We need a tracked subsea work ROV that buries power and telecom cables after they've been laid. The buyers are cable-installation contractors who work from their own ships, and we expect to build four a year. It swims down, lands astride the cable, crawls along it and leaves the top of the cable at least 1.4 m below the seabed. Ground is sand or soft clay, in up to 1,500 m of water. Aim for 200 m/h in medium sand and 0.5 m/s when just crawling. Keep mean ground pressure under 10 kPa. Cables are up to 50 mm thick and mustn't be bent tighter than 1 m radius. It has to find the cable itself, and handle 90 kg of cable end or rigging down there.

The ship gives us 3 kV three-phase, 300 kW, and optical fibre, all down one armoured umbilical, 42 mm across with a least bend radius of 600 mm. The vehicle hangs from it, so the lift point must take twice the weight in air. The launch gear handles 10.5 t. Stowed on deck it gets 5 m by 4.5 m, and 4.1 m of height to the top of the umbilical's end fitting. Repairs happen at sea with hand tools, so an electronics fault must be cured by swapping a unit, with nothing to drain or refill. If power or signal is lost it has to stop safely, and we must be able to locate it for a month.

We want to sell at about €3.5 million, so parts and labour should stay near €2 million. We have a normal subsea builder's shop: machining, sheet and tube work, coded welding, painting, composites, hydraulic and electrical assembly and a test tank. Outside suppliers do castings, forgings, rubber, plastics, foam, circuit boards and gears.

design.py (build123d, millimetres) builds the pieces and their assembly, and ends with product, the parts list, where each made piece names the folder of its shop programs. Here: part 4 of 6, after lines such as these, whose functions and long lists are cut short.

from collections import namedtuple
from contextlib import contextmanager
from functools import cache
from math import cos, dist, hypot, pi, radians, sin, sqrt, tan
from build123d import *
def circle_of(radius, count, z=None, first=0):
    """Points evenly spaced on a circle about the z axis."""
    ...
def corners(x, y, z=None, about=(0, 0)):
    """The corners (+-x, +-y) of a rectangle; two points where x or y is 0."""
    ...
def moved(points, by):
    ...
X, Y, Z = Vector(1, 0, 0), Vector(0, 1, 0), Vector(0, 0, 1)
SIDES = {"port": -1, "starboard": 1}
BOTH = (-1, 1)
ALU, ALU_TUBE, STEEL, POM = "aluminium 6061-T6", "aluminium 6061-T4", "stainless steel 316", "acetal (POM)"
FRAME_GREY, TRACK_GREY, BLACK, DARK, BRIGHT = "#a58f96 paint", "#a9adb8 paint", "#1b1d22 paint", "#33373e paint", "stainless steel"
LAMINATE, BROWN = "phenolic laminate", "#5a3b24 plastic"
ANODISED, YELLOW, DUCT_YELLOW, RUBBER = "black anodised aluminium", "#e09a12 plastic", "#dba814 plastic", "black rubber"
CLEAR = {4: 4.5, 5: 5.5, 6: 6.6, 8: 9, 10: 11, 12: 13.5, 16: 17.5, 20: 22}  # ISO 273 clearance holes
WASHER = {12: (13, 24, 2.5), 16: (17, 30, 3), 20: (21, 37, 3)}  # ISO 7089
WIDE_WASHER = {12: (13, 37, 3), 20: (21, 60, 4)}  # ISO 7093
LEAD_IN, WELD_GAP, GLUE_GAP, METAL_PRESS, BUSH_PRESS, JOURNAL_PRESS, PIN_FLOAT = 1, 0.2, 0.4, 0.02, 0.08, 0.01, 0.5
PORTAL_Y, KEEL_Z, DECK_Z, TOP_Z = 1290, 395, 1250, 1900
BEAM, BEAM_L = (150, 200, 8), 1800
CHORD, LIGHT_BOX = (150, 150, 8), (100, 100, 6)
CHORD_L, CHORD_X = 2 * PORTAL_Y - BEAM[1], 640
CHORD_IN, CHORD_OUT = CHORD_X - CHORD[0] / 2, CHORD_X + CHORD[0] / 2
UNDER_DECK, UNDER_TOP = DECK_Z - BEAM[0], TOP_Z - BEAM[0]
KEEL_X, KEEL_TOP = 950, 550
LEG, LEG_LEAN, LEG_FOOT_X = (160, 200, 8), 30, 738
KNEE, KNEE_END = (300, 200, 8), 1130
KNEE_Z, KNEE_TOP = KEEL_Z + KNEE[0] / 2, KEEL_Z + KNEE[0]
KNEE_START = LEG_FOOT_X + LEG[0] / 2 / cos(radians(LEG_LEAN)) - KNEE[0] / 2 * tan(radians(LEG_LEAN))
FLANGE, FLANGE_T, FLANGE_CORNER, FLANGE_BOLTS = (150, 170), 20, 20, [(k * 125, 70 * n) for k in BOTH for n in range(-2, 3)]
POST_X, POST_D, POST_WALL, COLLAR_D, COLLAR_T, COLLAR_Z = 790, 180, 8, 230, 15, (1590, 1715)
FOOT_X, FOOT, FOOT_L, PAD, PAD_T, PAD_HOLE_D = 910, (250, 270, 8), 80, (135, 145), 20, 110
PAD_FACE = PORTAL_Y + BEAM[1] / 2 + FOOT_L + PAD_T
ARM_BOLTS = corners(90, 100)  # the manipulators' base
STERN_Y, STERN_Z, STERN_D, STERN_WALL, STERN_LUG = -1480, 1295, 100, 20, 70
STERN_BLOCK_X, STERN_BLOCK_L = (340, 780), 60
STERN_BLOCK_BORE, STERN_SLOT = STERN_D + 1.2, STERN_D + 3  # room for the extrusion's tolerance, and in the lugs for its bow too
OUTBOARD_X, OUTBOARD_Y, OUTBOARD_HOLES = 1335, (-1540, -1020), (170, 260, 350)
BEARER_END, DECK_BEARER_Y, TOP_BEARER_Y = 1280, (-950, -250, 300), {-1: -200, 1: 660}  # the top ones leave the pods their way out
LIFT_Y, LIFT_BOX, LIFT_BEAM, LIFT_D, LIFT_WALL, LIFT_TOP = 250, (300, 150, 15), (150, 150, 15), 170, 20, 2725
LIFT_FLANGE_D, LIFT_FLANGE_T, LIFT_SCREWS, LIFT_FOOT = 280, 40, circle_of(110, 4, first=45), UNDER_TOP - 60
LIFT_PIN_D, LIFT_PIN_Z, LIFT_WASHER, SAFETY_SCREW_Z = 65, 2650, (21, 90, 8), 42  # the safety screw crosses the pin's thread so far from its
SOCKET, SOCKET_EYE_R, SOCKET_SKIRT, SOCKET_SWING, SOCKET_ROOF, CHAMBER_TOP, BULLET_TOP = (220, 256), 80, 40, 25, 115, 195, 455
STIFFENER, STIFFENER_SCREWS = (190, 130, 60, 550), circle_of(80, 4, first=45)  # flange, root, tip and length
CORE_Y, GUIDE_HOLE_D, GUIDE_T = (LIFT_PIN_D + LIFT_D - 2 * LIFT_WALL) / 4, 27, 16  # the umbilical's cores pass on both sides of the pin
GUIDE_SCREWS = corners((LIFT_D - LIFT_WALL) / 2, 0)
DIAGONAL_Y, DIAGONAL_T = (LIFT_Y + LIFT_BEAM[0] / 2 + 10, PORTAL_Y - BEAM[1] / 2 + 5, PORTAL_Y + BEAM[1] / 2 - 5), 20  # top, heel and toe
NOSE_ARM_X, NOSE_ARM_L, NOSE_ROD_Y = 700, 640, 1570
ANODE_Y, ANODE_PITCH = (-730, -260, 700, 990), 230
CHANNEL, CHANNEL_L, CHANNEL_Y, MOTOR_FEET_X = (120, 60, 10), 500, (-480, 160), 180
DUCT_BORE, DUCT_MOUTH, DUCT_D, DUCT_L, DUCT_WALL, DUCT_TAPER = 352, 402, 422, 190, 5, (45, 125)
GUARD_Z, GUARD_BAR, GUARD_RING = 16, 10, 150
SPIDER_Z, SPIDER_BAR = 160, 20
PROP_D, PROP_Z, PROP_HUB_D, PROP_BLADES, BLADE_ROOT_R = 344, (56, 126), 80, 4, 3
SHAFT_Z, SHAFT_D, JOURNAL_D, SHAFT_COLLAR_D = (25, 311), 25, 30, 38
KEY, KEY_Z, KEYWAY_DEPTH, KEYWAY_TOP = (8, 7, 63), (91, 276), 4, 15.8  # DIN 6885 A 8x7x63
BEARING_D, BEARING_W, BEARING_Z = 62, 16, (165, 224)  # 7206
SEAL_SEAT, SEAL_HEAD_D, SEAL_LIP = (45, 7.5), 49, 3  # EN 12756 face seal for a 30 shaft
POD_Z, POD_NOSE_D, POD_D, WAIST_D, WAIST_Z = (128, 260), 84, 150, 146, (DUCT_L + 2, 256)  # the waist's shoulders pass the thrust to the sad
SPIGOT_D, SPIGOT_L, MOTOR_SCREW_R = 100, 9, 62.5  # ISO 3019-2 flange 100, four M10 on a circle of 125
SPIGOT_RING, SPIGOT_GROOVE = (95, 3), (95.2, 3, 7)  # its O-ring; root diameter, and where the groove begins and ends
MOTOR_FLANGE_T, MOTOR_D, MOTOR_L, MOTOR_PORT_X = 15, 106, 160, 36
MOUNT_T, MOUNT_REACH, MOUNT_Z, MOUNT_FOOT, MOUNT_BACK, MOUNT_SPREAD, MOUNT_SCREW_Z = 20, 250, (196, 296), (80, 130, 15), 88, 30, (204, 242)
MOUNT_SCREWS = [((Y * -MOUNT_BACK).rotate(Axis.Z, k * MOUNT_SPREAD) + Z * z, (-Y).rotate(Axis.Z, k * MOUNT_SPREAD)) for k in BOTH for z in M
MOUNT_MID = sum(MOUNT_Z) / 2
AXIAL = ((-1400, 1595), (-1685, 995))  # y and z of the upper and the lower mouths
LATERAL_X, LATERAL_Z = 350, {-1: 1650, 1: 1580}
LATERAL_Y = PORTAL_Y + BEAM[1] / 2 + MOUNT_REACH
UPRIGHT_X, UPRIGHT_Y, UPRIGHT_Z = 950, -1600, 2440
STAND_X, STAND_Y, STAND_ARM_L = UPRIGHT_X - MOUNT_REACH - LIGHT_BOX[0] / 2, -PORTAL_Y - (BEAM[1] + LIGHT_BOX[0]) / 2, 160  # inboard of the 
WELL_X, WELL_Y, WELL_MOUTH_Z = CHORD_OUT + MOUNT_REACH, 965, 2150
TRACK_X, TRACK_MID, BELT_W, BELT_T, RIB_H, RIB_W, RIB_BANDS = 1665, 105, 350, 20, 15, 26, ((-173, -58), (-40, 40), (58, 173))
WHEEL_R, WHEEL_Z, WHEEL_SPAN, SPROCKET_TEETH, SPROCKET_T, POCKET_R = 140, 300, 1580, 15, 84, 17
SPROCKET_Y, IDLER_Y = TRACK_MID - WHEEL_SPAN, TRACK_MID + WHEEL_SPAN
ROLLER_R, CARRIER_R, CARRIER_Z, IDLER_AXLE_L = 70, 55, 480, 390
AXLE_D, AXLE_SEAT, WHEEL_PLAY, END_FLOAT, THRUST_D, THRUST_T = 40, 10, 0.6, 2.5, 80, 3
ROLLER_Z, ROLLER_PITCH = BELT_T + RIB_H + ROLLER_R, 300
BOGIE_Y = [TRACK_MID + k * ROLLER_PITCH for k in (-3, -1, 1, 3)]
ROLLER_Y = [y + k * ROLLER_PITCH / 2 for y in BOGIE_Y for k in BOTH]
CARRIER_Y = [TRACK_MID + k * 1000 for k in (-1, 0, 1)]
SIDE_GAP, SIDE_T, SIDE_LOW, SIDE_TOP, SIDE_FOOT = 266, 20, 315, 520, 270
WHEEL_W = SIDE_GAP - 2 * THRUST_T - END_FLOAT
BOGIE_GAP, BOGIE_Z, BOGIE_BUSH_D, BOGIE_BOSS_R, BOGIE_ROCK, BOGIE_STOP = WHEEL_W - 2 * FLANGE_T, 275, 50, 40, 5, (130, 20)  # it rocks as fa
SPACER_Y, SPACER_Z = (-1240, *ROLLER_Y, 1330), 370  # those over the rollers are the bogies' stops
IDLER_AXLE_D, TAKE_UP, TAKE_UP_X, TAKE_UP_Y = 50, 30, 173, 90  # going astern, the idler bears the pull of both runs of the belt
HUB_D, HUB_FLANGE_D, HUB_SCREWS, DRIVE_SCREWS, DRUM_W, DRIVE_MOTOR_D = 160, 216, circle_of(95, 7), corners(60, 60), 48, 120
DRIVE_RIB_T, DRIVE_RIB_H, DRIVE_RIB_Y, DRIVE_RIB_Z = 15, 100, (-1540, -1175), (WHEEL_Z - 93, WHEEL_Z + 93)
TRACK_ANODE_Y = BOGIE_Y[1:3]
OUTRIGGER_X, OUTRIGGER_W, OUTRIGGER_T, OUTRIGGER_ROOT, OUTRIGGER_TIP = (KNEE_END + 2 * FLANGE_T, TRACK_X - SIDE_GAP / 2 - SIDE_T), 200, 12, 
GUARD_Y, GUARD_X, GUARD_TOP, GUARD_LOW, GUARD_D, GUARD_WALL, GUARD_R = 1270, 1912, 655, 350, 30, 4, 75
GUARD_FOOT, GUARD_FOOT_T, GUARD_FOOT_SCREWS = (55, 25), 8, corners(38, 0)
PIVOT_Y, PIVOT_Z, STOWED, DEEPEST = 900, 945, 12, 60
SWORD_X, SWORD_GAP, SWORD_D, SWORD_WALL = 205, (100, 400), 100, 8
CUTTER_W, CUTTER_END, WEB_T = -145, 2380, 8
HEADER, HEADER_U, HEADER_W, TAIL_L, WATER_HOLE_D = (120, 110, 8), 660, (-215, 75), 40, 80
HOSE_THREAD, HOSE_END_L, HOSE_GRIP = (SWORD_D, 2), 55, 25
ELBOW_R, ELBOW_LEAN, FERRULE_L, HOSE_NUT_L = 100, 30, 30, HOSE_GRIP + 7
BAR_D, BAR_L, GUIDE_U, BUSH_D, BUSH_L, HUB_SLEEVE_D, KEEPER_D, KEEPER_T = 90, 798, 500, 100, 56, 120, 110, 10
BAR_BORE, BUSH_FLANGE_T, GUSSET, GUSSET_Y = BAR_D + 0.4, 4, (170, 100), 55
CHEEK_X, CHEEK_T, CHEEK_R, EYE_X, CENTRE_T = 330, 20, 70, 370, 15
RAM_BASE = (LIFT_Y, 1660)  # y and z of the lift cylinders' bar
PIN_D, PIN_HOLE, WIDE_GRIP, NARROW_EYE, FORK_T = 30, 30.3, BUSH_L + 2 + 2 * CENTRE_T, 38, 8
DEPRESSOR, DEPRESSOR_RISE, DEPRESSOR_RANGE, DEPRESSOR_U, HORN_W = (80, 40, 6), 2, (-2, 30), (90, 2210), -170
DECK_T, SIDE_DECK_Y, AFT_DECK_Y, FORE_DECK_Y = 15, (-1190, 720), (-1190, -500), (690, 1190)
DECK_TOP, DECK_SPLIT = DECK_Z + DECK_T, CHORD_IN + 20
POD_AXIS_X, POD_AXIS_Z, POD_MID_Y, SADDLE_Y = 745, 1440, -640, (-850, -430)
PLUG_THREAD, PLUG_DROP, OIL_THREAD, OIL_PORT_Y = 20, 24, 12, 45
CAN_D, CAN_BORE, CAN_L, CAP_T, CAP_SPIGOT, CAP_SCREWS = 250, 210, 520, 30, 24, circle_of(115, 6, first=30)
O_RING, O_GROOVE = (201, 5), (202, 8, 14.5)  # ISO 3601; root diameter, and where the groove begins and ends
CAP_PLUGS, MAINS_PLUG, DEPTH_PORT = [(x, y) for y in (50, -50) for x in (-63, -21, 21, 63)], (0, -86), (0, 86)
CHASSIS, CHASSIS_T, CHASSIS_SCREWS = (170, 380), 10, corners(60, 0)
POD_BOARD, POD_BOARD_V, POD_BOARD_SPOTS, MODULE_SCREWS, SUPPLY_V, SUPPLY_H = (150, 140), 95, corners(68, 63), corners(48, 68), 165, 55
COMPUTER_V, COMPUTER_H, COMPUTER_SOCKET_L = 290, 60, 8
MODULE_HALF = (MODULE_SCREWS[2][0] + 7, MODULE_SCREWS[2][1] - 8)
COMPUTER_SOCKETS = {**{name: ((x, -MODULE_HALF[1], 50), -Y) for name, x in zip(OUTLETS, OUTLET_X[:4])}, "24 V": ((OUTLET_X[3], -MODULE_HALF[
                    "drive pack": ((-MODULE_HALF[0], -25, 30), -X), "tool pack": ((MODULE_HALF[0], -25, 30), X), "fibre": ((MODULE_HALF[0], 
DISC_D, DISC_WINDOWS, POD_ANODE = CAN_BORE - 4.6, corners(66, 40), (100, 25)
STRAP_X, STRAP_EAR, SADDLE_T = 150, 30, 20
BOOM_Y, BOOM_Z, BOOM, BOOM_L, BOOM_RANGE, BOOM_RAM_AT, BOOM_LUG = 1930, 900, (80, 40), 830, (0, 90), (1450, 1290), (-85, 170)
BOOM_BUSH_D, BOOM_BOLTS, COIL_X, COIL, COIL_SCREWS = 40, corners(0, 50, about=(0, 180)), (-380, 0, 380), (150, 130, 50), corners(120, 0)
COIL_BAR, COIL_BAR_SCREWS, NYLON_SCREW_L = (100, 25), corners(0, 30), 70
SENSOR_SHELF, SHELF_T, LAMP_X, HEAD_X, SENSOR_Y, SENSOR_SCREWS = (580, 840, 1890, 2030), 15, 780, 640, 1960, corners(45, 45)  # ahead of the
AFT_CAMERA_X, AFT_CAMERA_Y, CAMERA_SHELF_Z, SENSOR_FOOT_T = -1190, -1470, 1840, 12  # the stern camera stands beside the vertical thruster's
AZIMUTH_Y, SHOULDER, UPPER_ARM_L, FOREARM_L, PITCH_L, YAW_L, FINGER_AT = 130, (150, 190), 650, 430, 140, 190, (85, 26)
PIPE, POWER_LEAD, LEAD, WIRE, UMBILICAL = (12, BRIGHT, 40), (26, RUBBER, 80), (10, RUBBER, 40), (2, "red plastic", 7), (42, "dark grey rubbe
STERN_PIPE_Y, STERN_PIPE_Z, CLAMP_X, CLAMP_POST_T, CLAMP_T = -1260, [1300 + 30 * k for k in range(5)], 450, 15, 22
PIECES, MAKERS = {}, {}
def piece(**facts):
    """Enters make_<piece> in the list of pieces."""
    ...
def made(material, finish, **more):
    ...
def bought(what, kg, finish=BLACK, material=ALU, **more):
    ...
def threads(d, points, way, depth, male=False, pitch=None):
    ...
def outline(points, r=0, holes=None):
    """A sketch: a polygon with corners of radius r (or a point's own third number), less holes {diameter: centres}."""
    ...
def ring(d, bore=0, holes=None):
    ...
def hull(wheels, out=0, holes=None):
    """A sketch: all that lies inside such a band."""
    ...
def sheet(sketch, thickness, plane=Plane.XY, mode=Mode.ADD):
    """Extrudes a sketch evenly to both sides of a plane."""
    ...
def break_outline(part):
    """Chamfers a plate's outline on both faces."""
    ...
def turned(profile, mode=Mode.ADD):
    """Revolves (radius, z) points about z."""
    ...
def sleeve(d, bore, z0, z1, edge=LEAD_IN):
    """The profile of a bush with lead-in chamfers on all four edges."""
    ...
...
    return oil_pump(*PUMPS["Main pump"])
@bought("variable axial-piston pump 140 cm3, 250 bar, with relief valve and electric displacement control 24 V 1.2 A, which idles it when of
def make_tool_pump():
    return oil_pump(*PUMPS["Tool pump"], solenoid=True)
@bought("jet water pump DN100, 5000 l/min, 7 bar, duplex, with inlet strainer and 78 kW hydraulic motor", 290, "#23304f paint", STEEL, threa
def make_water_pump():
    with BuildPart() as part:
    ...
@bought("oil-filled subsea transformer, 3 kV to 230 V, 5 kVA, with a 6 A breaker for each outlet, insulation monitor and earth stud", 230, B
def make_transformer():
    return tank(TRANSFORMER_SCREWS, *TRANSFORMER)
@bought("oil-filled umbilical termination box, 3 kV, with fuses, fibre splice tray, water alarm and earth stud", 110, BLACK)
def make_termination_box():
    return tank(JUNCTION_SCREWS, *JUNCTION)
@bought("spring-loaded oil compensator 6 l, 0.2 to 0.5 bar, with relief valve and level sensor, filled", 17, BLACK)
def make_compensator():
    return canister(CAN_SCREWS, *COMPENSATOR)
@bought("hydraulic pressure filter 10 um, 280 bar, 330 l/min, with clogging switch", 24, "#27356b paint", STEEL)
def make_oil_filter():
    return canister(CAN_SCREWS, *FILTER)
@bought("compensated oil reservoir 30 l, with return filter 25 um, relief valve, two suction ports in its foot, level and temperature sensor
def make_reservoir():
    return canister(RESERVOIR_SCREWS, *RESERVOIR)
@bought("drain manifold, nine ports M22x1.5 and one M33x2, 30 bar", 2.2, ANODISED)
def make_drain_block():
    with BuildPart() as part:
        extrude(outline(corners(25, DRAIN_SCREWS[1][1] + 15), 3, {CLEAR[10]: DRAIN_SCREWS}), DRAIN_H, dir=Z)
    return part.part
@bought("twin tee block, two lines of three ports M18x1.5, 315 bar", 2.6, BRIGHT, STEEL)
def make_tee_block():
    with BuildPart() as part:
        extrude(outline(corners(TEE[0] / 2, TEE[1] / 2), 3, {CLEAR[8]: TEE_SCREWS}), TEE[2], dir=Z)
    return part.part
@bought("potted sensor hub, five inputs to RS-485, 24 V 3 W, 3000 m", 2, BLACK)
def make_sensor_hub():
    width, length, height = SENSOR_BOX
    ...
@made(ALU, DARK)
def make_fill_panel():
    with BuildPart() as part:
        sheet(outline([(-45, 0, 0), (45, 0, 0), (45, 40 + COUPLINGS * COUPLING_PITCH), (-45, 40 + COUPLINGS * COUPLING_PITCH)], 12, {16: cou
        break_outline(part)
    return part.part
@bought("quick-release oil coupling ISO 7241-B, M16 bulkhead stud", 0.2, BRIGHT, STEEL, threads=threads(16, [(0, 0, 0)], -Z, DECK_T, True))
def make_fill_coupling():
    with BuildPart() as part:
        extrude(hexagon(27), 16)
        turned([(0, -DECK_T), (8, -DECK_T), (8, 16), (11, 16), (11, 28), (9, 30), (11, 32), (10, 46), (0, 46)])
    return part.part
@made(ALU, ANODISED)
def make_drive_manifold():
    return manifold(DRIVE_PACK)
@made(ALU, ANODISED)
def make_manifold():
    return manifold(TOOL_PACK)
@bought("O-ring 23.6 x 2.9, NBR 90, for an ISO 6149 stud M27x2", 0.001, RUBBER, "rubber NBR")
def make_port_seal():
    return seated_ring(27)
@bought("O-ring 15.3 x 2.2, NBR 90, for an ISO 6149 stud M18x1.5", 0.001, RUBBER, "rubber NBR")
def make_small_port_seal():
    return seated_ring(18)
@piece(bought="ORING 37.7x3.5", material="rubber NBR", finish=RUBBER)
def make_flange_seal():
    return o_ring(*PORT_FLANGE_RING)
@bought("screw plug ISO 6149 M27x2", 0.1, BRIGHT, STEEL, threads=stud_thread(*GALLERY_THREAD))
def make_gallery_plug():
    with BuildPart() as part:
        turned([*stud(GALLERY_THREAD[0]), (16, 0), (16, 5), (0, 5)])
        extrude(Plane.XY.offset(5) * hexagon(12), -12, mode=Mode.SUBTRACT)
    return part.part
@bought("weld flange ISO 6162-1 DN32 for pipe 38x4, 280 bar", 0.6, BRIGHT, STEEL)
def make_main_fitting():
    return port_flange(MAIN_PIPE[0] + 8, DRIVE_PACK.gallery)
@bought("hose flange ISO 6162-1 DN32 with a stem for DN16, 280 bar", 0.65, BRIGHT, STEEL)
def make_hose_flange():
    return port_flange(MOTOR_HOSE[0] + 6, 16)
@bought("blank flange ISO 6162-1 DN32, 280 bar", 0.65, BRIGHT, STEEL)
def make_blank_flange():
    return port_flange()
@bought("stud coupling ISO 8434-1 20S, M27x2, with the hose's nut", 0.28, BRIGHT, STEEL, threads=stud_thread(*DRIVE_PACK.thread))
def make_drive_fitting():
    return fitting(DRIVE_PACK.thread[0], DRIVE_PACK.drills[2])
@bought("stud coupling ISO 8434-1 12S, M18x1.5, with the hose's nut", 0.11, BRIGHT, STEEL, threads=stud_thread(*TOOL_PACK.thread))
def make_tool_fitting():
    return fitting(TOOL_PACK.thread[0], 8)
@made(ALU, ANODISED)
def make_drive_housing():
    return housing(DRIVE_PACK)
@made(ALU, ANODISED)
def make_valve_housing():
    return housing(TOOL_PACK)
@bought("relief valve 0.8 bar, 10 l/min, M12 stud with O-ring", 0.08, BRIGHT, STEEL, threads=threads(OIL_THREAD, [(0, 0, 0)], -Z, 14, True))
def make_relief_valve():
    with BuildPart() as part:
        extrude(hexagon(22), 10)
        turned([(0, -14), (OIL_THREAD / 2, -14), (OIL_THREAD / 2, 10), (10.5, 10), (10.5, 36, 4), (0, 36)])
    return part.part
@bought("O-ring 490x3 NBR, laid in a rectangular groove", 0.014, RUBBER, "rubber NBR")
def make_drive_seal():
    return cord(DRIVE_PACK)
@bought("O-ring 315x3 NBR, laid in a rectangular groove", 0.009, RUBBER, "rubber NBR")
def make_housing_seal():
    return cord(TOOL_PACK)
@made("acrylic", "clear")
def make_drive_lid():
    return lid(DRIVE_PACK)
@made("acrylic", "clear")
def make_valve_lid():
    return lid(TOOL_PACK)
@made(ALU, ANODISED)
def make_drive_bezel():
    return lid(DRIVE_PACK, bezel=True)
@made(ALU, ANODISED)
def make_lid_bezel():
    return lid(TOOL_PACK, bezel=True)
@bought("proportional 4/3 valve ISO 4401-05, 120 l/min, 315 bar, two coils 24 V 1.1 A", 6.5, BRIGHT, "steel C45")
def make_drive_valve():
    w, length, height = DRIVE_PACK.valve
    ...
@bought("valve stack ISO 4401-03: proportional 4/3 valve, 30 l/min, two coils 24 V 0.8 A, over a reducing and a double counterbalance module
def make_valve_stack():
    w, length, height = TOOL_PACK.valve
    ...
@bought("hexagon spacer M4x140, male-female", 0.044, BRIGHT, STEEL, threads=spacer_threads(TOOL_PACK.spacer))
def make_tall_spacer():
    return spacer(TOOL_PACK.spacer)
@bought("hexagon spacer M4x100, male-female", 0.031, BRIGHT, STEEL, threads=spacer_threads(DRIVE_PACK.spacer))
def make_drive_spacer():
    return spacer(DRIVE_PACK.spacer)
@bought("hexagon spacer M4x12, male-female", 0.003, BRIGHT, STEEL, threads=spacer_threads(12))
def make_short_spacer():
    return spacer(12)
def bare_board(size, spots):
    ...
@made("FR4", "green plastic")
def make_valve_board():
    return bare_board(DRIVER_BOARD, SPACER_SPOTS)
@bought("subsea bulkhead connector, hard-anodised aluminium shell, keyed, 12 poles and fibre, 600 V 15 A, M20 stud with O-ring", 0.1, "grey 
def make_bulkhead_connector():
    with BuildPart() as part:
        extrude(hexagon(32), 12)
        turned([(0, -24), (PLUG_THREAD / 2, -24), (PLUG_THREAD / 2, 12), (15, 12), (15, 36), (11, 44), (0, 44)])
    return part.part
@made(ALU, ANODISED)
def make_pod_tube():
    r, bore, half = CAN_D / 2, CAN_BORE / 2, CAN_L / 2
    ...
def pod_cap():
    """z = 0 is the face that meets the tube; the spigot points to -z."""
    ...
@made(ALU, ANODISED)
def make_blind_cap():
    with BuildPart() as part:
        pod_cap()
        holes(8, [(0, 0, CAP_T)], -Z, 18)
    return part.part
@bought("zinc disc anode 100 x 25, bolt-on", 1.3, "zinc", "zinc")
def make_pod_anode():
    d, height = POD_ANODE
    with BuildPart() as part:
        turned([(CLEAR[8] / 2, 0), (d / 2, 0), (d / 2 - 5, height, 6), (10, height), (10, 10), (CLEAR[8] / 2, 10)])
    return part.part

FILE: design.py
@bought("depth sensor 0 to 200 bar, RS-485, 24 V 0.5 W, hard-anodised aluminium shell, M20 stud with O-ring", 0.1, "grey anodised aluminium", threads=threads(PLUG_THREAD, [(0, 0, 0)], -Z, 24, True))
def make_depth_sensor():
    with BuildPart() as part:
        extrude(hexagon(30), 12)
        turned([(0, -24), (PLUG_THREAD / 2, -24), (PLUG_THREAD / 2, 12), (12, 12), (12, 22), (3, 22), (3, 16), (0, 16)])
    return part.part


@made(ALU, ANODISED)
def make_connector_cap():
    with BuildPart() as part:
        pod_cap()
        holes(PLUG_THREAD, [(*p, CAP_T) for p in (*CAP_PLUGS, MAINS_PLUG, DEPTH_PORT)], -Z, CAP_T + CAP_SPIGOT)
        holes(6, [(x, y + 15, -CAP_SPIGOT) for x, y in CHASSIS_SCREWS], Z, 16)
    return part.part


@piece(bought="ORING 201x5", material="rubber NBR", finish=RUBBER)
def make_pod_seal():
    return o_ring(*O_RING)


@made(ALU, "aluminium")
def make_chassis_foot():
    with BuildPart() as part:
        sheet(outline(corners(CHASSIS[0] / 2 - 5, 19, about=(0, 7)), 5, {CLEAR[6]: moved(CHASSIS_SCREWS, (0, 15))}), CHASSIS_T)
    return part.part


@made(ALU, "aluminium")
def make_chassis():
    """It carries all that is in the pod, so that no wire holds either cap, and leads the supply's heat to the connector cap."""
    tapped = moved(POD_BOARD_SPOTS, (0, POD_BOARD_V)) + moved(MODULE_SCREWS, (0, COMPUTER_V)) + moved(MODULE_SCREWS, (0, SUPPLY_V))
    with BuildPart() as part:
        sheet(outline(corners(CHASSIS[0] / 2, CHASSIS[1] / 2, about=(0, CHASSIS[1] / 2)), 8, {4: tapped}), CHASSIS_T)
        holes(5, [(x, CHASSIS[1], 0) for x, _ in CHASSIS_SCREWS], -Y, 14)
    return part.part


@made(POM, "white plastic")
def make_chassis_disc():
    """It steadies the chassis's far end in the tube."""
    with BuildPart() as part:
        sheet(ring(DISC_D, 0, {36: DISC_WINDOWS, CLEAR[5]: CHASSIS_SCREWS}), CHASSIS_T)
    return part.part


def chassis_module(height, sockets=()):
    x, y = MODULE_HALF
    with BuildPart() as part:
        extrude(outline(corners(x, MODULE_SCREWS[2][1] + 7), 4, {CLEAR[4]: MODULE_SCREWS}), 3, dir=Z)
        block((-x, x), (-y, y), (3, height), 4)
        for point, way in sockets:
            bosses(12, [point], way, COMPUTER_SOCKET_L)
    return part.part


@bought("power supply 230 V to 24 V 42 A, conduction-cooled, fused", 1.6, "aluminium")
def make_power_supply():
    return chassis_module(SUPPLY_H)


@bought("subsea computer with fibre multiplexer, gyro compass, depth input, a bus port and six isolated ports for RS-485, video and sonar, 24 V 35 W", 1.2, "#27356b paint")
def make_computer():
    return chassis_module(COMPUTER_H, COMPUTER_SOCKETS.values())


@made("FR4", "green plastic")
def make_switch_board():
    return bare_board(POD_BOARD, POD_BOARD_SPOTS)


@made(ALU, DARK)
def make_pod_saddle():
    with BuildPart() as part:
        sheet(outline(corners(STRAP_X + 15, (POD_AXIS_Z - DECK_TOP - 1) / 2, about=(0, (DECK_TOP - POD_AXIS_Z - 1) / 2))) - ring(CAN_D), SADDLE_T)
        holes(10, corners(STRAP_X, 0, 0, (0, -1)), -Y, 25)
    return part.part


@made(ALU, DARK)
def make_pod_strap():
    with BuildPart() as part:
        with BuildSketch(Plane.XY.offset(-SADDLE_T / 2)):
            Circle(CAN_D / 2 + 15)
            add(outline(corners(STRAP_X + 15, STRAP_EAR)))
            Circle(CAN_D / 2, mode=Mode.SUBTRACT)
            split(bisect_by=Plane.ZX.offset(1))
        extrude(amount=SADDLE_T)
        holes(CLEAR[10], corners(STRAP_X, 0, 0, (0, STRAP_EAR)), -Y, STRAP_EAR)
    return part.part


# ---- Detector boom ----
BOOM_REACH = [(Vector(BOOM_Y, BOOM_Z) + rotated(*BOOM_LUG, -a) - Vector(BOOM_RAM_AT)).length for a in BOOM_RANGE]
BOOM_CYLINDER = "hydraulic cylinder 40/25, stroke 266, 210 bar, stainless, with bushed eyes and position transducer"


@made(ALU, FRAME_GREY)
def make_boom_bracket():
    face = PORTAL_Y + BEAM[1] / 2
    with BuildPart() as part:
        points = [(face, UNDER_DECK + 10, 0), (BOOM_Y - 50, BOOM_Z - 50), (BOOM_Y + 50, BOOM_Z - 50), (BOOM_Y + 50, BOOM_Z + 45), (face + 130, UNDER_DECK + 60), (face + 110, DECK_Z + 90), (face, DECK_Z + 90, 10)]
        sheet(outline(points, 35, {PIN_HOLE: [(BOOM_Y, BOOM_Z), BOOM_RAM_AT]}), CENTRE_T)
        break_outline(part)
    return part.part


@made(LAMINATE, BROWN)
def make_boom_arm():
    """No metal lies within 400 of the search coils."""
    with BuildPart() as part:
        extrude(Plane.XY.offset(-55) * outline(corners(BOOM[0] / 2, BOOM[1] / 2)), BOOM_L + 55 + COIL_BAR[0] / 2, dir=Z)
        holes(BOOM_BUSH_D, [(0, BOOM[1] / 2, 0)], -Y, BOOM[1])
        holes(CLEAR[16], [(0, BOOM[1] / 2, z) for _, z in BOOM_BOLTS], -Y, BOOM[1])
        holes(12, [(BOOM[0] / 2, 0, BOOM_L + z) for _, z in COIL_BAR_SCREWS], -X, NYLON_SCREW_L - COIL_BAR[1] + 3)
    return part.part


@made(LAMINATE, BROWN)
def make_boom_bush():
    with BuildPart() as part:
        turned(sleeve(BOOM_BUSH_D + BUSH_PRESS, PIN_D + 0.1, -BUSH_L / 2, BUSH_L / 2))
    return part.part


@made(ALU, ANODISED)
def make_boom_lug():
    """One is bolted to each side of the arm; they carry its bush and the cylinder's pin."""
    (y, z), half, top = BOOM_LUG, BOOM[0] / 2, BOOM_BOLTS[1][1] + 30
    points = [(-half, -half), (half, -half), (half, top), (-half, top), (y - 35, z + 30), (y - 35, z - 30), (-half, 60)]
    with BuildPart() as part:
        sheet(outline(points, 20, {BOOM_BUSH_D: [(0, 0)], PIN_HOLE: [BOOM_LUG], CLEAR[16]: BOOM_BOLTS}), FORK_T)
    return part.part


@made(LAMINATE, BROWN)
def make_coil_bar():
    half, thickness = COIL_X[-1] + COIL[0], COIL_BAR[1]
    with BuildPart() as part:
        block((-half, half), (-COIL_BAR[0] / 2, COIL_BAR[0] / 2), (0, thickness))
        holes(12, [(x + i, 0, 0) for x in COIL_X for i, _ in COIL_SCREWS], Z, thickness)
        holes(CLEAR[12], [(*p, 0) for p in COIL_BAR_SCREWS], Z, thickness)
    return part.part


@bought("socket cap screw M12x70, glass-filled nylon", 0.014, "black plastic", "PA6-GF30", threads=threads(12, [(0, 0, 0)], -Z, NYLON_SCREW_L, True))
def make_nylon_screw():
    return make_screw(12, NYLON_SCREW_L)


@bought("cable tracker search coil, pulse induction, 24 V 12 W, 3000 m", 5, BLACK, "PVC")
def make_search_coil():
    with BuildPart() as part:
        extrude(outline(corners(*COIL[:2]), 50, {CLEAR[12]: COIL_SCREWS, 150: [(0, 0)]}), COIL[2], dir=Z)
    return part.part


@bought(BOOM_CYLINDER, 5, DARK, STEEL)
def make_boom_cylinder():
    return cylinder_barrel(SMALL_RAM, BOOM_REACH)


@bought(BOOM_CYLINDER, 2.2, "chrome", STEEL)
def make_boom_rod():
    return cylinder_rod(SMALL_RAM, BOOM_REACH, NARROW_EYE)


# ---- Cameras, lamps and sonar ----
@made(ALU, FRAME_GREY)
def make_sensor_shelf():
    x0, x1, y0, y1 = SENSOR_SHELF
    with BuildPart() as part:
        sheet(outline([(x0, y0), (x1, y0), (x1, y1), (x0, y1)], 20, {8: [p for x in (LAMP_X, HEAD_X) for p in moved(SENSOR_SCREWS, (x, SENSOR_Y))]}), SHELF_T)
    return part.part


@made(ALU, FRAME_GREY)
def make_camera_shelf():
    """It reaches from the end of the stern portal's top beam round the jet."""
    inner, (aft, fore) = -BEAM_L / 2 - AFT_CAMERA_X, (-PORTAL_Y + k * BEAM[1] / 2 - AFT_CAMERA_Y for k in BOTH)
    with BuildPart() as part:
        sheet(outline([(-65, -65), (65, -65), (65, aft), (inner, aft, 0), (inner, fore, 0), (-65, aft + 60)], 20, {8: SENSOR_SCREWS}), SHELF_T)
        break_outline(part)
    return part.part


def sensor_foot():
    extrude(outline(corners(56, 56), 10, {CLEAR[8]: SENSOR_SCREWS}), SENSOR_FOOT_T, dir=Z)


@bought("subsea LED lamp 24 V 100 W, 3000 m, on its foot", 2, BLACK)
def make_lamp():
    with BuildPart() as part:
        sensor_foot()
        bosses(36, [(0, 0, 10)], Z, 60)
        revolve(Pos(0, 0, 80) * outline([(0, -55), (12, -55), (12, -35), (34, -35), (34, 60), (52, 75), (52, 115), (44, 115), (44, 111), (0, 111)]), Axis((0, 0, 80), Y))
    return part.part


@bought("subsea zoom camera with ring lamp, 24 V 30 W, 3000 m, on a stalk", 4.5, BLACK)
def make_stern_camera():
    with BuildPart() as part:
        sensor_foot()
        bosses(36, [(0, 0, 10)], Z, 60)
        revolve(Pos(0, 0, 75) * outline([(0, -60), (24, -60), (24, 200), (52, 200), (52, 310), (38, 320), (38, 410), (30, 410), (30, 404), (0, 404)]), Axis((0, 0, 75), Y))
    return part.part


@bought("scanning sonar head 675 kHz, 24 V 20 W, 3000 m", 4, "#27356b paint")
def make_sonar():
    with BuildPart() as part:
        sensor_foot()
        turned([(0, 10), (42, 10), (42, 160), (48, 165), (48, 250, 40), (0, 250)])
    return part.part


@bought("altimeter 500 kHz, RS-485, 24 V 2 W, 3000 m", 1.4, BLACK)
def make_altimeter():
    with BuildPart() as part:
        sensor_foot()
        turned([(0, 10), (30, 10), (30, 150), (36, 155), (36, 180, 4), (0, 180)])
    return part.part


PAN_TILT = "hydraulic pan and tilt unit with two rotary actuators, their valves, resolvers and colour camera 24 V 12 W, on a pedestal"
PAN_Z, TILT_Z = 180, 250  # the camera swings under the lamp beside it and the stowed search coils


@bought(PAN_TILT, 4.5, BLACK)
def make_pan_base():
    with BuildPart() as part:
        sensor_foot()
        bosses(90, [(0, 0, 10)], Z, PAN_Z - 10.2)
        holes(40.2, [(0, 0, PAN_Z - 40.2)], Z, 40)
        holes(50, [(0, 0, PAN_Z - 50.2)], Z, 10.2)
    return part.part


@bought(PAN_TILT, 3, BLACK)
def make_pan_head():
    with BuildPart() as part:
        turned([(0, PAN_Z - 50), (24.8, PAN_Z - 50), (24.8, PAN_Z - 40.2), (20, PAN_Z - 40.2), (20, PAN_Z), (45, PAN_Z), (45, TILT_Z - 20), (0, TILT_Z - 20)])
        bosses(90, [(-50, 0, TILT_Z)], X, 100)
        holes(30.2, [(-50, 0, TILT_Z)], X, 100)
    return part.part


@bought(PAN_TILT, 3.5, BRIGHT, STEEL)
def make_tilt_camera():
    with BuildPart() as part:
        bosses(30, [(-51, 0, TILT_Z)], X, 102)
        for k in BOTH:
            sheet(hull([(0, TILT_Z, 25), (0, TILT_Z + 95, 25)]), 8, Plane.YZ.offset(k * 54.2))
        bosses(30, [(-51, 0, TILT_Z + 95)], X, 102)
        revolve(Pos(0, 0, TILT_Z + 95) * outline([(0, -80), (38, -80), (38, 90), (44, 90), (44, 120), (34, 120), (34, 114), (0, 114)]), Axis((0, 0, TILT_Z + 95), Y))
    return part.part


# ---- Manipulator: each link lies along y from its own joint ----
MANIPULATOR = "seven-function hydraulic manipulator, 1.7 m reach, with servo actuators, valves and resolvers, on two hose tails with self-sealing couplings, filled"
ARM_GREY = "#3b4046 paint"


@bought(MANIPULATOR, 14, ARM_GREY)
def make_arm_base():
    with BuildPart() as part:
        sheet(outline(corners(115, 125), 20, {CLEAR[16]: ARM_BOLTS}), 25, Plane.XZ.offset(-12.5))
        for k in BOTH:
            sheet(outline([(-62, 20, 0), (62, 20, 0), (62, AZIMUTH_Y + 62), (-62, AZIMUTH_Y + 62)], 60), 30, Plane.XY.offset(k * 85.2))
        bosses(50, [(0, AZIMUTH_Y, -80)], Z, 160)
    return part.part


@bought(MANIPULATOR, 15, ARM_GREY, "titanium grade 2")
def make_arm_turret():
    y, z = SHOULDER
    with BuildPart() as part:
        bosses(130, [(0, 0, -70)], Z, 140)
        sheet(outline([(30, -60), (130, -40), (y + 50, z - 40), (y - 60, z), (75, 62), (30, 62)]), 80, Plane.YZ)
        bosses(140, [(-40, y, z)], X, 80)
        holes(50.2, [(0, 0, -70)], Z, 140)
        holes(40.2, [(-40, y, z)], X, 80)
    return part.part


@bought(MANIPULATOR, 24, ARM_GREY, "titanium grade 2")
def make_upper_arm():
    with BuildPart() as part:
        for k in BOTH:
            sheet(hull([(0, 0, 68), (UPPER_ARM_L, 0, 58)]), 20, Plane.YZ.offset(k * 50.2))
            for y in (170, 325, 480):
                sheet(outline(corners(62, 38, about=(y, 0)), 15), 16, Plane.YZ.offset(k * 60.2), Mode.SUBTRACT)
        block((-45, 45), (140, 390), (-52, 52))
        bosses(40, [(-66, 0, 0), (-66, UPPER_ARM_L, 0)], X, 132)
    return part.part


@bought(MANIPULATOR, 14, ARM_GREY, "titanium grade 2")
def make_forearm():
    with BuildPart() as part:
        sheet(hull([(0, 0, 54), (FOREARM_L, 0, 45)], holes={40.2: [(0, 0)], 30.2: [(FOREARM_L, 0)]}), 80, Plane.YZ)
        for k in BOTH:
            for y in (145, 290):
                sheet(outline(corners(58, 28, about=(y, 0)), 12), 16, Plane.YZ.offset(k * 40), Mode.SUBTRACT)
    return part.part


@bought(MANIPULATOR, 4.5, ARM_GREY, "titanium grade 2")
def make_pitch_link():
    with BuildPart() as part:
        for k in BOTH:
            sheet(outline([(-44, -44, 42), (85, -44), (85, 44), (-44, 44, 42)]), 14, Plane.YZ.offset(k * 47.2))
        block((-50, 50), (64, 85), (-44, 44))
        sheet(hull([(0, 105, 30), (0, PITCH_L, 42)], holes={30.2: [(0, PITCH_L)]}), 60)
        bosses(30, [(-58, 0, 0)], X, 116)
    return part.part


@bought(MANIPULATOR, 7, ARM_GREY, "titanium grade 2")
def make_yaw_link():
    with BuildPart() as part:
        for k in BOTH:
            sheet(hull([(0, 0, 42), (0, 66, 26)]), 14, Plane.XY.offset(k * 37.2))
        bosses(110, [(0, 62, 0)], Y, YAW_L - 62.2)
        bosses(30, [(0, 0, -48)], Z, 96)
        holes(50.2, [(0, YAW_L - 50, 0)], Y, 50)
        holes(64, [(0, YAW_L - 62.2, 0)], Y, 12.4)
    return part.part


@bought(MANIPULATOR, 4, BRIGHT, "titanium grade 2")
def make_gripper():
    with BuildPart() as part:
        revolve(outline([(0, -62), (31.8, -62), (31.8, -50), (25, -50), (25, 0), (50, 0), (50, 52), (0, 52)]), Axis.Y)
        sheet(outline([(50, -44), (150, -48), (215, -14), (215, -1), (175, -1), (140, -22), (50, -16)]), 40, Plane.YZ)
        for k in BOTH:
            sheet(hull([(55, 20, 18), (*FINGER_AT, 20)]), 10, Plane.YZ.offset(k * 25.2))
        bosses(16, [(-32, *FINGER_AT)], X, 64)
    return part.part


@bought(MANIPULATOR, 0.8, BRIGHT, "titanium grade 2")
def make_finger():
    tip = 1 - FINGER_AT[1]
    with BuildPart() as part:
        sheet(outline([(-20, -18, 16), (55, -4), (90, tip), (130, tip), (130, tip + 13), (65, 22), (-20, 18, 16)], 0, {16.2: [(0, 0)]}), 40, Plane.YZ)
    return part.part


# ==================== Places, joins and order of assembly ====================
PLACES, BODIES, JOINS, JOINTS, LOOPS, COUPLES, DRIVES, STOPS, TOOLS, CABLES, ORDER = {}, {"frame": []}, [], [], [], [], [], [], [], [], []
BENCH = [ORDER]  # the lists of steps that are open, the innermost last
HERE = Location()


def at(origin, up=Z, right=None):
    """A place whose z points up and whose x points right."""
    return Location(Plane(origin=origin, x_dir=right, z_dir=up))


def lay(origin, u=X, v=Y):
    """A place for a plate whose x and y lie along u and v."""
    return at(origin, u.cross(v), u)


def spot(place, *point):
    return (place * Pos(*point)).position


def heading(place, way):
    return spot(place, *way) - place.position


def step(names, way, travel=None):
    """One step of the assembly: from one direction, along a path of moves, or in place."""
    how = {} if way is None else {"in_place": way} if isinstance(way, str) else {"path": way} if isinstance(way, list) else {"from": way, "travel": travel}
    BENCH[-1].append({"put": list(names), **how})


def copy(name, place, body="frame", **joins):
    """Adds a copy, with its joins (weld=..., press=...) to earlier ones, and gives its name."""
    PLACES.setdefault(name, []).append(place)
    new = f"{name}-{len(PLACES[name])}"
    BODIES.setdefault(body, []).append(new)
    JOINS.extend([new, other, kind] for kind, others in joins.items() for other in ([others] if isinstance(others, str) else others))
    return new


def put(name, place, way=None, body="frame", travel=300, **joins):
    new = copy(name, place, body, **joins)
    step([new], way, travel)
    return new


@contextmanager
def group(name, way, travel=600):
    """What is put inside is built aside, and then goes in as one."""
    BENCH.append([])
    yield
    steps = BENCH.pop()
    BENCH[-1].append({"group": name, "steps": steps})
    step(["@" + name], way, travel)


def fasten(make, sizes, place, points, out=Z, body="frame", then=()):
    """Puts standard fasteners at points of a place, their heads toward out; then: the further moves that lead out of a tight spot."""
    names = [copy(standard(make, *sizes), place * at(p, out), body) for p in points]
    way, travel = heading(place, out), (sizes[1] if len(sizes) > 1 else 30) + 10
    step(names, [way * travel, *then] if then else way, travel)
    return names


def screws(d, length, place, points, out=Z, body="frame", then=()):
    return fasten(make_screw, (d, length), place, points, out, body, then)


def nuts(d, place, points, out=Z, body="frame", wide=False):
    """A washer and a locking nut at each point; the wide washer is for holes of 30 and more."""
    if wide:
        step([copy("Wide washer", place * at(p, out), body) for p in points], heading(place, out), 40)
    else:
        fasten(make_washer, (d,), place, points, out, body)
    return fasten(make_nut, (d,), place, [Vector(p) + out * (WIDE_WASHER if wide else WASHER)[d][2] for p in points], out, body)


def joint(name, on, moves, place, axis=Z, limits=None, kind="hinge", **more):
    JOINTS.append({"name": name, "type": kind, "on": on, "moves": moves, "at": place.position, "axis": heading(place, axis), **({"range": list(limits)} if limits else {}), **more})


def drive(name, by, rated, peak, speed, brake=False):
    DRIVES.append({"joint": name, "by": by, "rated": rated, "peak": peak, "speed": speed, "brake": brake})

def copies(name):
    return [place * MAKERS[name]() for place in PLACES[name]]


def fit_portal(e):
    """The stern (e = -1) or bow portal; gives the copies that others are welded to."""
    y, lean, names = e * PORTAL_Y, radians(LEG_LEAN), {}
    names["deck"] = deck = put("Portal beam", at((0, y, DECK_Z - BEAM[0] / 2), X, Z))
    posts = []
    for s in BOTH:
        leg = put("Leg", at((s * LEG_FOOT_X, y, KEEL_Z), Vector(-s * sin(lean), 0, cos(lean)), Vector(s * cos(lean), 0, sin(lean))), Y * e, weld=deck)
        names["knee", s] = knee = put("Knee", at((s * KNEE_START, y, KNEE_Z), X * s, Z), X * s, weld=leg)
        put("Leg flange", lay((s * (KNEE_END + FLANGE_T / 2), y, KNEE_Z), Y * e, Z), X * s, weld=knee)
        put("Lower post", at((s * POST_X, y, KNEE_TOP), Z, Y * -e), Y * e, weld=[knee, deck])
        foot = put("Foot", at((s * FOOT_X, y + e * BEAM[1] / 2, KNEE_Z), Y * e, X), Y * e, weld=knee)
        put("Bow pad" if e > 0 else "Stern pad", lay((s * FOOT_X, e * (PAD_FACE - PAD_T / 2), KNEE_Z), X, Z), Y * e, weld=foot)
        posts.append(put("Upper post", at((s * POST_X, y, DECK_Z), Z, Y * -e), Z, weld=deck))
        for z in COLLAR_Z:
            put("Post collar", lay((s * POST_X, y, z)), Z, weld=posts[-1])
    names["top"] = put("Portal beam", at((0, y, TOP_Z - BEAM[0] / 2), X, Z), Z, weld=posts)
    return names


def fit_frame():
    frame = {-1: fit_portal(-1)}
    stern, half = frame[-1], CHORD[0] / 2
    for s in BOTH:
        frame["keel", s] = put("Keel chord", at((s * KEEL_X, 0, KEEL_TOP - half), Y, X * s), Y, weld=stern["knee", s])
        frame["deck", s] = put("Deck chord", lay((s * CHORD_X, 0, DECK_Z - half), -X, Z), Y, weld=stern["deck"])
        frame["top", s] = put("Top chord", lay((s * CHORD_X, 0, TOP_Z - half), -X, Z), Y, weld=stern["top"])
    with group("bow portal", Y):
        frame[1] = bow = fit_portal(1)
    for s in BOTH:
        JOINS.extend([frame[chord, s], other, "weld"] for chord, other in (("keel", bow["knee", s]), ("deck", bow["deck"]), ("top", bow["top"])))
        for y in CHANNEL_Y:
            put("Motor channel", lay((s * KEEL_X, y, KEEL_TOP + CHANNEL[1]), -Y, -Z), X * s, weld=frame["keel", s])
        frame["bearers", s] = [put("Bearer", at((s * CHORD_OUT, y, DECK_Z - LIGHT_BOX[0] / 2), X * s, Y), X * s, weld=frame["deck", s]) for y in DECK_BEARER_Y]
        for e in BOTH:
            put("Top bearer", at((s * CHORD_OUT, TOP_BEARER_Y[e], TOP_Z - LIGHT_BOX[0] / 2), X * s, Y * s), X * s, weld=frame["top", s])
        frame["nose", s] = put("Nose arm", lay((s * NOSE_ARM_X, PORTAL_Y + BEAM[1] / 2, TOP_Z - LIGHT_BOX[0] / 2), -X, Z), Y, weld=bow["top"])
    for name, y in (("pivot", PIVOT_Y), ("aft", AFT_DECK_Y[1] - half)):
        frame[name] = put("Cross beam", lay((0, y, DECK_Z - half), Y, Z), Z, travel=1000, weld=[frame["deck", s] for s in BOTH])
    frame["lift"] = [put("Lift beam", lay((0, e * LIFT_Y, TOP_Z - half), Y, Z), Z, weld=[frame["top", s] for s in BOTH]) for e in BOTH]
    put("Lift box", lay((0, 0, TOP_Z - half), -X, Z), Z, weld=frame["lift"])
    seats = [(s, x - STERN_BLOCK_L / 2) for x in STERN_BLOCK_X for s in BOTH]
    lugs = [put("Stern lug", lay((s * (x - COLLAR_T / 2), STERN_Y, STERN_Z), Y, Z), -Y, weld=stern["deck"]) for s, x in seats]
    with group("stern tube", -Y, 300):  # the blocks hang loose on the tube, and are welded where they then lie against the lugs
        tube = put("Stern tube", at((0, STERN_Y, STERN_Z), X, -Z))
        for (s, x), lug in zip(seats, lugs):
            put("Stern block", at((s * x, STERN_Y, STERN_Z - (STERN_BLOCK_BORE - STERN_D - WELD_GAP) / 2), X * s, Y), X * s, travel=OUTBOARD_X - x, weld=[tube, lug])
    for s in BOTH:
        put("Clamp post", lay((s * CLAMP_X, STERN_PIPE_Y + (PIPE[0] + CLAMP_POST_T) / 2, 0), X, Z), Y, weld=stern["deck"])
    for s in BOTH:
        frame["outboard", s] = put("Outboard arm", at((s * OUTBOARD_X, OUTBOARD_Y[0], STERN_Z), Y, X), X * s, weld=tube)
    return frame


def fit_diagonals(frame):
    for s in BOTH:
        for e in BOTH:
            put("Diagonal", lay((s * (CHORD_IN - DIAGONAL_T / 2), 0, 0), Y * e, Z), [X * -s * 30, Z * 350, Y * -e * 250, Z * 700], weld=[frame["top", s], frame[e]["deck"]])


def fit_anode(place):
    put("Anode", place, heading(place, Z))
    screws(8, 16, place, corners(ANODE_PITCH / 2, 0, 6))


def fit_lift_post():
    flange = Pos(0, 0, UNDER_TOP - LIFT_FLANGE_T)
    with group("lift post", -Z, 2400):
        post = put("Lift post", Pos(0, 0, LIFT_FOOT))
        put("Lift flange", flange, -Z, weld=post)
    screws(12, 55, flange, LIFT_SCREWS, -Z)
    put("Core guide", Pos(0, 0, LIFT_FOOT - GUIDE_T / 2), -Z)
    step([copy("Guide screw", at((*p, LIFT_FOOT), -Z)) for p in GUIDE_SCREWS], -Z, 60)
    for s in BOTH:
        for y in ANODE_Y:
            fit_anode(at((s * (KEEL_X + CHORD[0] / 2), y, KEEL_TOP - CHORD[0] / 2), X * s, Y))


def fit_pin(name, place, grip, body="frame", wide=False):
    """A headed pin along the place's z, centred on it, with its washer and nut."""
    put(name, place * Pos(0, 0, -grip / 2), heading(place, -Z), body, grip + 50)
    nuts(20, place, [(0, 0, grip / 2 + PIN_FLOAT)], Z, body, wide)


SOCKET_PLACE = Pos(0, 0, LIFT_PIN_Z)


def fit_umbilical():
    """Socket and stiffener come on the umbilical's end, whose pull sets their angle."""
    body, pin = "umbilical socket", at((SOCKET[0] / 2 + PIN_FLOAT, 0, LIFT_PIN_Z), X, Z)
    with group("termination", Z):
        socket = put("Umbilical socket", SOCKET_PLACE, body=body)
        put("Bend stiffener", SOCKET_PLACE * Pos(0, 0, BULLET_TOP), Z, body)
        screws(10, 35, SOCKET_PLACE, [(*p, BULLET_TOP + 15) for p in STIFFENER_SCREWS], Z, body)
    put("Lift pin", pin * Pos(0, 0, -SOCKET[0] - PIN_FLOAT), -X)
    put("Lift washer", pin, X, travel=60)
    fasten(make_nut, (20,), pin, [(0, 0, LIFT_WASHER[2])], then=[X * 20])
    screws(6, 30, pin, [(10, 0, SAFETY_SCREW_Z)], X)
    fasten(make_nut, (6,), pin, [(-10, 0, SAFETY_SCREW_Z)], -X)
    joint("umbilical swing", "frame", body, SOCKET_PLACE, X, (-SOCKET_SWING, SOCKET_SWING), holds_by="load")
    STOPS.extend({"joint": "umbilical swing", "at": k * SOCKET_SWING, "between": [socket, "Lift post-1"]} for k in BOTH)


THRUSTERS = {}  # name: the place of the mouth, its -y toward the mount's foot
for side, s in SIDES.items():
    THRUSTERS[f"{side} upper"] = at((s * OUTBOARD_X, *AXIAL[0]), Y, -X)
    THRUSTERS[f"{side} lower"] = at((s * OUTBOARD_X, *AXIAL[1]), Y, X)
    THRUSTERS[f"{side} aft vertical"] = at((s * UPRIGHT_X, UPRIGHT_Y, UPRIGHT_Z), -Z, Y * s)
    THRUSTERS[f"{side} fore vertical"] = at((s * WELL_X, WELL_Y, WELL_MOUTH_Z), Z, Y * -s)
for end, e in (("stern", -1), ("bow", 1)):
    THRUSTERS[f"{end} lateral"] = at((-e * LATERAL_X, e * LATERAL_Y, LATERAL_Z[e]), X * e, -Z)


def fit_mount(name, host):
    place = THRUSTERS[name]
    out = heading(place, Y)
    foot = put("Mount foot", place * at((0, MOUNT_FOOT[2] / 2 - MOUNT_REACH, MOUNT_MID), Y, X), out, travel=200, weld=host)
    fin = put("Thruster mount", place * lay((0, 0, 0), Z, Y), out, weld=foot)
    put("Mount saddle", place, out, weld=fin)


def fit_thruster_mounts(frame):
    for side, s in SIDES.items():
        for level in ("upper", "lower"):
            fit_mount(f"{side} {level}", frame["outboard", s])
        stand = put("Stand post", Pos(s * STAND_X, STAND_Y, UNDER_TOP), -Y, weld=frame[-1]["top"])
        fit_mount(f"{side} aft vertical", put("Stand arm", at((s * STAND_X, STAND_Y - LIGHT_BOX[0] / 2, UPRIGHT_Z - MOUNT_MID), -Y, X), -Y, weld=stand))
        fit_mount(f"{side} fore vertical", put("Well post", Pos(s * (CHORD_OUT - LIGHT_BOX[0] / 2), WELL_Y, TOP_Z), Z, weld=frame["top", s]))


def fit_lateral_mounts(frame):
    face, half = PORTAL_Y + BEAM[1] / 2, LIGHT_BOX[0] / 2
    for end, e in (("stern", -1), ("bow", 1)):
        strut = put("Lateral strut", at((e * (MOUNT_MID - LATERAL_X), e * (face - half), DECK_Z), Z, X), Y * -e, weld=[frame[e]["deck"], frame[e]["top"]])
        fit_mount(f"{end} lateral", strut)


def fit_o_ring(name, place, groove, host):
    put(name, place * Pos(0, 0, -sum(groove[1:]) / 2), heading(place, -Z), travel=30, press=host)


def fit_thruster(name):
    """Builds one thruster aside, lays it in its saddle and screws it down."""
    place, rotor = THRUSTERS[name], f"{name} propeller"
    fore, aft, beside = (heading(place, v) for v in (-Z, Z, X))
    key = lambda z: place * Pos(SHAFT_D / 2 - KEYWAY_DEPTH, 0, z)
    lift, outboard = heading(place, Y), X * (1 if place.position.X > 0 else -1)
    with group(f"{name} thruster", [lift * 40, outboard * 600] if "upper" in name else lift, 600):
        pod = put("Thruster pod", place)
        with group(f"{name} shaft", aft, 280):
            shaft = put("Propeller shaft", place, body=rotor)
            for z, end in zip(BEARING_Z, (fore, aft)):
                step([copy("Bearing inner ring", place * Pos(0, 0, z), rotor, press=shaft), copy("Bearing outer ring", place * Pos(0, 0, z), press=pod)], end, 160)
            seat = place * Pos(0, 0, POD_Z[0] + SEAL_LIP)
            step([copy("Shaft seal", seat * Pos(0, 0, SEAL_SEAT[1]), rotor, press=shaft), copy("Seal seat", seat, press=pod)], fore, 160)
            put("Key", key(KEY_Z[1]), beside, rotor, 20, press=shaft)
        put("Spider", place * Pos(0, 0, SPIDER_Z), fore, travel=160)
        put("Bearing spacer", place, aft, travel=90)
        with group(f"{name} motor", aft, 90):
            flange = place * Pos(0, 0, POD_Z[1])
            motor = [copy("Thruster motor", flange), copy("Thruster motor shaft", flange, rotor)]
            step(motor, None)
            fit_o_ring("Spigot seal", flange, SPIGOT_GROOVE, motor[0])
        screws(10, 120, place, circle_of(MOTOR_SCREW_R, 4, POD_Z[1] + MOTOR_FLANGE_T))
        put("Key", key(KEY_Z[0]), beside, rotor, 200, press=shaft)
        put("Propeller", place, fore, rotor, 120)
        nuts(20, place, [(0, 0, PROP_Z[0])], -Z, rotor)
        put("Duct", place, fore, travel=220)
        put("Duct guard", place * Pos(0, 0, GUARD_Z), fore, travel=40)
        for out in (X, Y, -X, -Y):
            step([copy(screw, place * at(out * DUCT_BORE / 2 + Z * z, out)) for screw, z in (("Duct screw", SPIDER_Z), ("Guard screw", GUARD_Z))], heading(place, out), 60)
    for head, out in MOUNT_SCREWS:
        screws(10, 35, place, [head], out, then=[beside * 120 * out.X, lift * 250, outboard * 600] if "upper" in name else ())
    joint(f"{name} thruster", "frame", rotor, place * Pos(0, 0, BEARING_Z[0] + BEARING_W / 2))
    drive(f"{name} thruster", motor, 165, 200, 9600)  # 1,600 rpm on 88 l/min; the propeller takes 155 N m and gives 5.2 kN, of which pod and fin take back 0.3


def fit_outriggers(s, inner):
    root, tip = OUTRIGGER_X
    ribs = [put("Drive rib", lay((s * tip, 0, z), Y, X * -s), X * -s, weld=inner) for z in DRIVE_RIB_Z]
    for e, cheek, hosts in ((-1, "Stern cheek", [inner, *ribs]), (1, "Outrigger cheek", inner)):
        plates = [put(cheek, lay((0, e * PORTAL_Y + k * (OUTRIGGER_W - OUTRIGGER_T) / 2, 0), X * s, Z), X * -s, weld=hosts) for k in BOTH]
        for level, (k, name) in enumerate(zip(BOTH, ("Outrigger web", "Outrigger top"))):
            way, middle = outrigger_way(level), (OUTRIGGER_ROOT[level] + OUTRIGGER_TIP[level]) / 2
            slope = Vector(s * way.X, 0, way.Z).normalized()
            plates.append(put(name, lay((s * (root + tip) / 2, e * PORTAL_Y, middle - k * OUTRIGGER_T), slope, Y), -slope, travel=420, weld=[*plates[:2], inner]))
        put("Leg flange", lay((s * (root - FLANGE_T / 2), e * PORTAL_Y, KNEE_Z), Y * e, Z), X * -s, weld=plates)


def fit_wheel(name, body, place, way, washer, plates):
    """A wheel between two thrust washers, along the place's z; they are bonded to the side plates, so that they don't turn on the paint. Its axle follows."""
    for k, host in zip(BOTH, plates):
        put(washer, place * Pos(0, 0, k * (SIDE_GAP - THRUST_T) / 2), heading(place, Z * -k), travel=30, glue=host)
    joint(body, "frame", body, place)
    return put(name, place, way, body)


def fit_bogie(side, n, spacers):
    """Two road rollers between two plates, which rock on a pin."""
    s, y, body = SIDES[side], BOGIE_Y[n], f"{side} bogie {n + 1}"
    across = lambda y, z, way=X: at((s * TRACK_X, y, z), way)
    plates, pair = [], list(enumerate(ROLLER_Y))[2 * n:2 * n + 2]
    with group(body, -Z, 150):
        for k in BOTH:
            plates.append(put("Bogie plate", lay((s * TRACK_X + k * (WHEEL_W - FLANGE_T) / 2, y, 0), Y * k, Z), X * k, body))
            put("Bogie bush", across(y, BOGIE_Z, X * k) * Pos(0, 0, WHEEL_W / 2), X * k, body, 40, press=plates[-1])
            for m, a in pair * (k < 0):
                put("Road axle", across(a, ROLLER_Z), X, body)
                put("Road roller", across(a, ROLLER_Z, -X), X, f"{side} road roller {m + 1}")
            for _, a in pair:
                put("Axle washer", across(a, ROLLER_Z, X * k) * Pos(0, 0, WHEEL_W / 2), X * k, body, 30)
                screws(12, 35, across(a, ROLLER_Z, X * k), [(0, 0, WHEEL_W / 2 + WIDE_WASHER[12][2])], Z, body)
    fit_pin("Track pin", across(y, BOGIE_Z, X * -s), SIDE_GAP + 2 * SIDE_T, wide=True)
    joint(body, "frame", body, across(y, BOGIE_Z), Z, (-BOGIE_ROCK, BOGIE_ROCK), holds_by="load")
    for k, (m, a) in zip(BOTH, pair):
        joint(f"{side} road roller {m + 1}", body, f"{side} road roller {m + 1}", across(a, ROLLER_Z, -X))
        STOPS.append({"joint": body, "at": k * BOGIE_ROCK, "between": [plates[0], spacers[SPACER_Y.index(a)]]})


def fit_track(side):
    s, driven = SIDES[side], f"{side} sprocket"
    out, centre = X * s, s * TRACK_X
    plate = lambda x, y=0: lay((centre + x, y, 0), Y, Z)
    across = lambda y, z, x=0: at((centre + s * x, y, z), out, -Y)
    with group(f"{side} track", out):
        inner = put("Inner track plate", plate(-s * (SIDE_GAP + SIDE_T) / 2))
        spacers = [put("Track spacer", across(y, SPACER_Z), out, weld=inner) for y in SPACER_Y]
        outer = put("Outer track plate", plate(s * (SIDE_GAP + SIDE_T) / 2), out, weld=spacers)
        for k, host in zip(BOTH, (inner, outer)):
            put("Take up lug", lay((centre + k * s * TAKE_UP_X, IDLER_Y + TAKE_UP_Y, WHEEL_Z), X, Z), out * k, weld=host)
        fit_outriggers(s, inner)
        for e in BOTH:
            foot = at((s * (OUTRIGGER_X[0] + GUARD_FOOT_T / 2), e * GUARD_Y, GUARD_TOP), out, Y)
            pad = put("Guard foot", foot, out, travel=60)
            screws(10, 25, foot, [(*p, GUARD_FOOT_T / 2) for p in GUARD_FOOT_SCREWS])
            put("Track guard", lay((0, e * GUARD_Y, 0), out, Z), out, weld=[pad, outer])

        motor = [copy("Final drive", across(SPROCKET_Y, WHEEL_Z, -SIDE_GAP / 2)), copy("Final drive hub", across(SPROCKET_Y, WHEEL_Z, -SIDE_GAP / 2), driven)]
        step(motor, out, 420)
        screws(16, 40, across(SPROCKET_Y, WHEEL_Z, -SIDE_GAP / 2 - SIDE_T), [(*p, 0) for p in DRIVE_SCREWS], -Z)
        hub = across(SPROCKET_Y, WHEEL_Z)
        drum = put("Sprocket drum", hub * at((0, 0, -SPROCKET_T / 2), -Z, X), out, driven)
        put("Sprocket", hub, out, driven)
        put("Sprocket drum", hub * Pos(0, 0, SPROCKET_T / 2), out, driven)
        fasten(make_washer, (12,), hub, [(*p, SPROCKET_T / 2 + DRUM_W) for p in HUB_SCREWS], Z, driven)
        screws(12, 200, hub, [(*p, SPROCKET_T / 2 + DRUM_W + WASHER[12][2]) for p in HUB_SCREWS], Z, driven)  # their tips stay 3.5 off the drive's fixed flange
        joint(f"{side} track", "frame", driven, hub, Z * -s)
        drive(f"{side} track", motor, 2000, 2800, 230, True)

        plates = (inner, outer)[::-s]  # from starboard to port
        idler = fit_wheel("Idler", f"{side} idler", at((centre, IDLER_Y, WHEEL_Z), -X, Y), Y, "Thrust plate", plates)
        put("Idler axle", across(IDLER_Y, WHEEL_Z), out, travel=400)
        lugs = Pos(centre, IDLER_Y + TAKE_UP_Y, WHEEL_Z)  # the bolts draw the axle forward, and a nut behind each lug locks them
        for k in BOTH:
            put(standard(make_nut, 16), lugs * at((k * TAKE_UP_X, -FLANGE_T / 2, 0), -Y, Z), X * k, travel=60)
        fasten(make_bolt, (16, 140), lugs, corners(TAKE_UP_X, 0, 0, (0, FLANGE_T / 2)), Y)
        for n, y in enumerate(CARRIER_Y, 1):
            fit_wheel("Carrier roller", f"{side} carrier roller {n}", at((centre, y, CARRIER_Z), -X), Z, "Thrust washer", plates)
            fit_pin("Track pin", at((centre, y, CARRIER_Z), -out), SIDE_GAP + 2 * SIDE_T, wide=True)
        for n in range(len(BOGIE_Y)):
            fit_bogie(side, n, spacers)
        for y in TRACK_ANODE_Y:  # paint parts this frame from the main one, so it has anodes of its own
            fit_anode(at((s * OUTRIGGER_X[1], y, SPACER_Z), -out, Y))
    for e in BOTH:
        flange = at((s * OUTRIGGER_X[0], e * PORTAL_Y, KNEE_Z), out, Y)
        fasten(make_bolt, (16, 65), flange, [(*p, 0) for p in FLANGE_BOLTS])
        nuts(16, flange, [(*p, -2 * FLANGE_T) for p in FLANGE_BOLTS], -Z)
    belt = put("Track belt", plate(0), "wound")
    COUPLES.append({"follows": f"{side} idler", "drive": f"{side} track", "between": [idler, drum], "belt": belt})


TOOL = lay((0, PIVOT_Y, PIVOT_Z), Vector(0, -cos(radians(STOWED)), -sin(radians(STOWED))), Vector(0, -sin(radians(STOWED)), cos(radians(STOWED))))  # x = u, y = w, z to port
AFT, UP = heading(TOOL, X), heading(TOOL, Y)
DEPRESSOR_PLACE = TOOL * Pos(GUIDE_U, 0, 0) * Rot(0, 0, DEPRESSOR_RISE)


def tool(u, w, x):
    return TOOL * Pos(u, w, -x)


def elbow_seat(s):
    """On the face of an elbow's nut: z outboard, x the way that the hose leaves."""
    face = tool(HEADER_U, CUTTER_W, s * (SWORD_X + HEADER[1] / 2 + TAIL_L - HOSE_GRIP))
    return at(face.position, X * s, UP.rotate(Axis.X, ELBOW_LEAN))


def hanger_seat(s):
    """In the middle of a hanger's boss, z inboard."""
    return at((s * EYE_X, PIVOT_Y, PIVOT_Z), X * -s)


def fit_hanger_plates(frame):
    for s in BOTH:
        put("Ram hanger", lay((s * CHEEK_X, *RAM_BASE), Y, Z), -Z, weld=frame["lift"][1])
        hanger = put("Pivot hanger", lay((s * EYE_X, PIVOT_Y, PIVOT_Z), Y, Z), -Z, weld=frame["pivot"])
        frame["boss", s] = put("Hanger boss", hanger_seat(s), X * s, travel=80, weld=hanger)
        for k in BOTH:
            put("Hanger gusset", lay((s * (EYE_X + FLANGE_T / 2), PIVOT_Y + k * GUSSET_Y, UNDER_DECK), X * s, Z), Y * k, travel=150, weld=[hanger, frame["pivot"]])
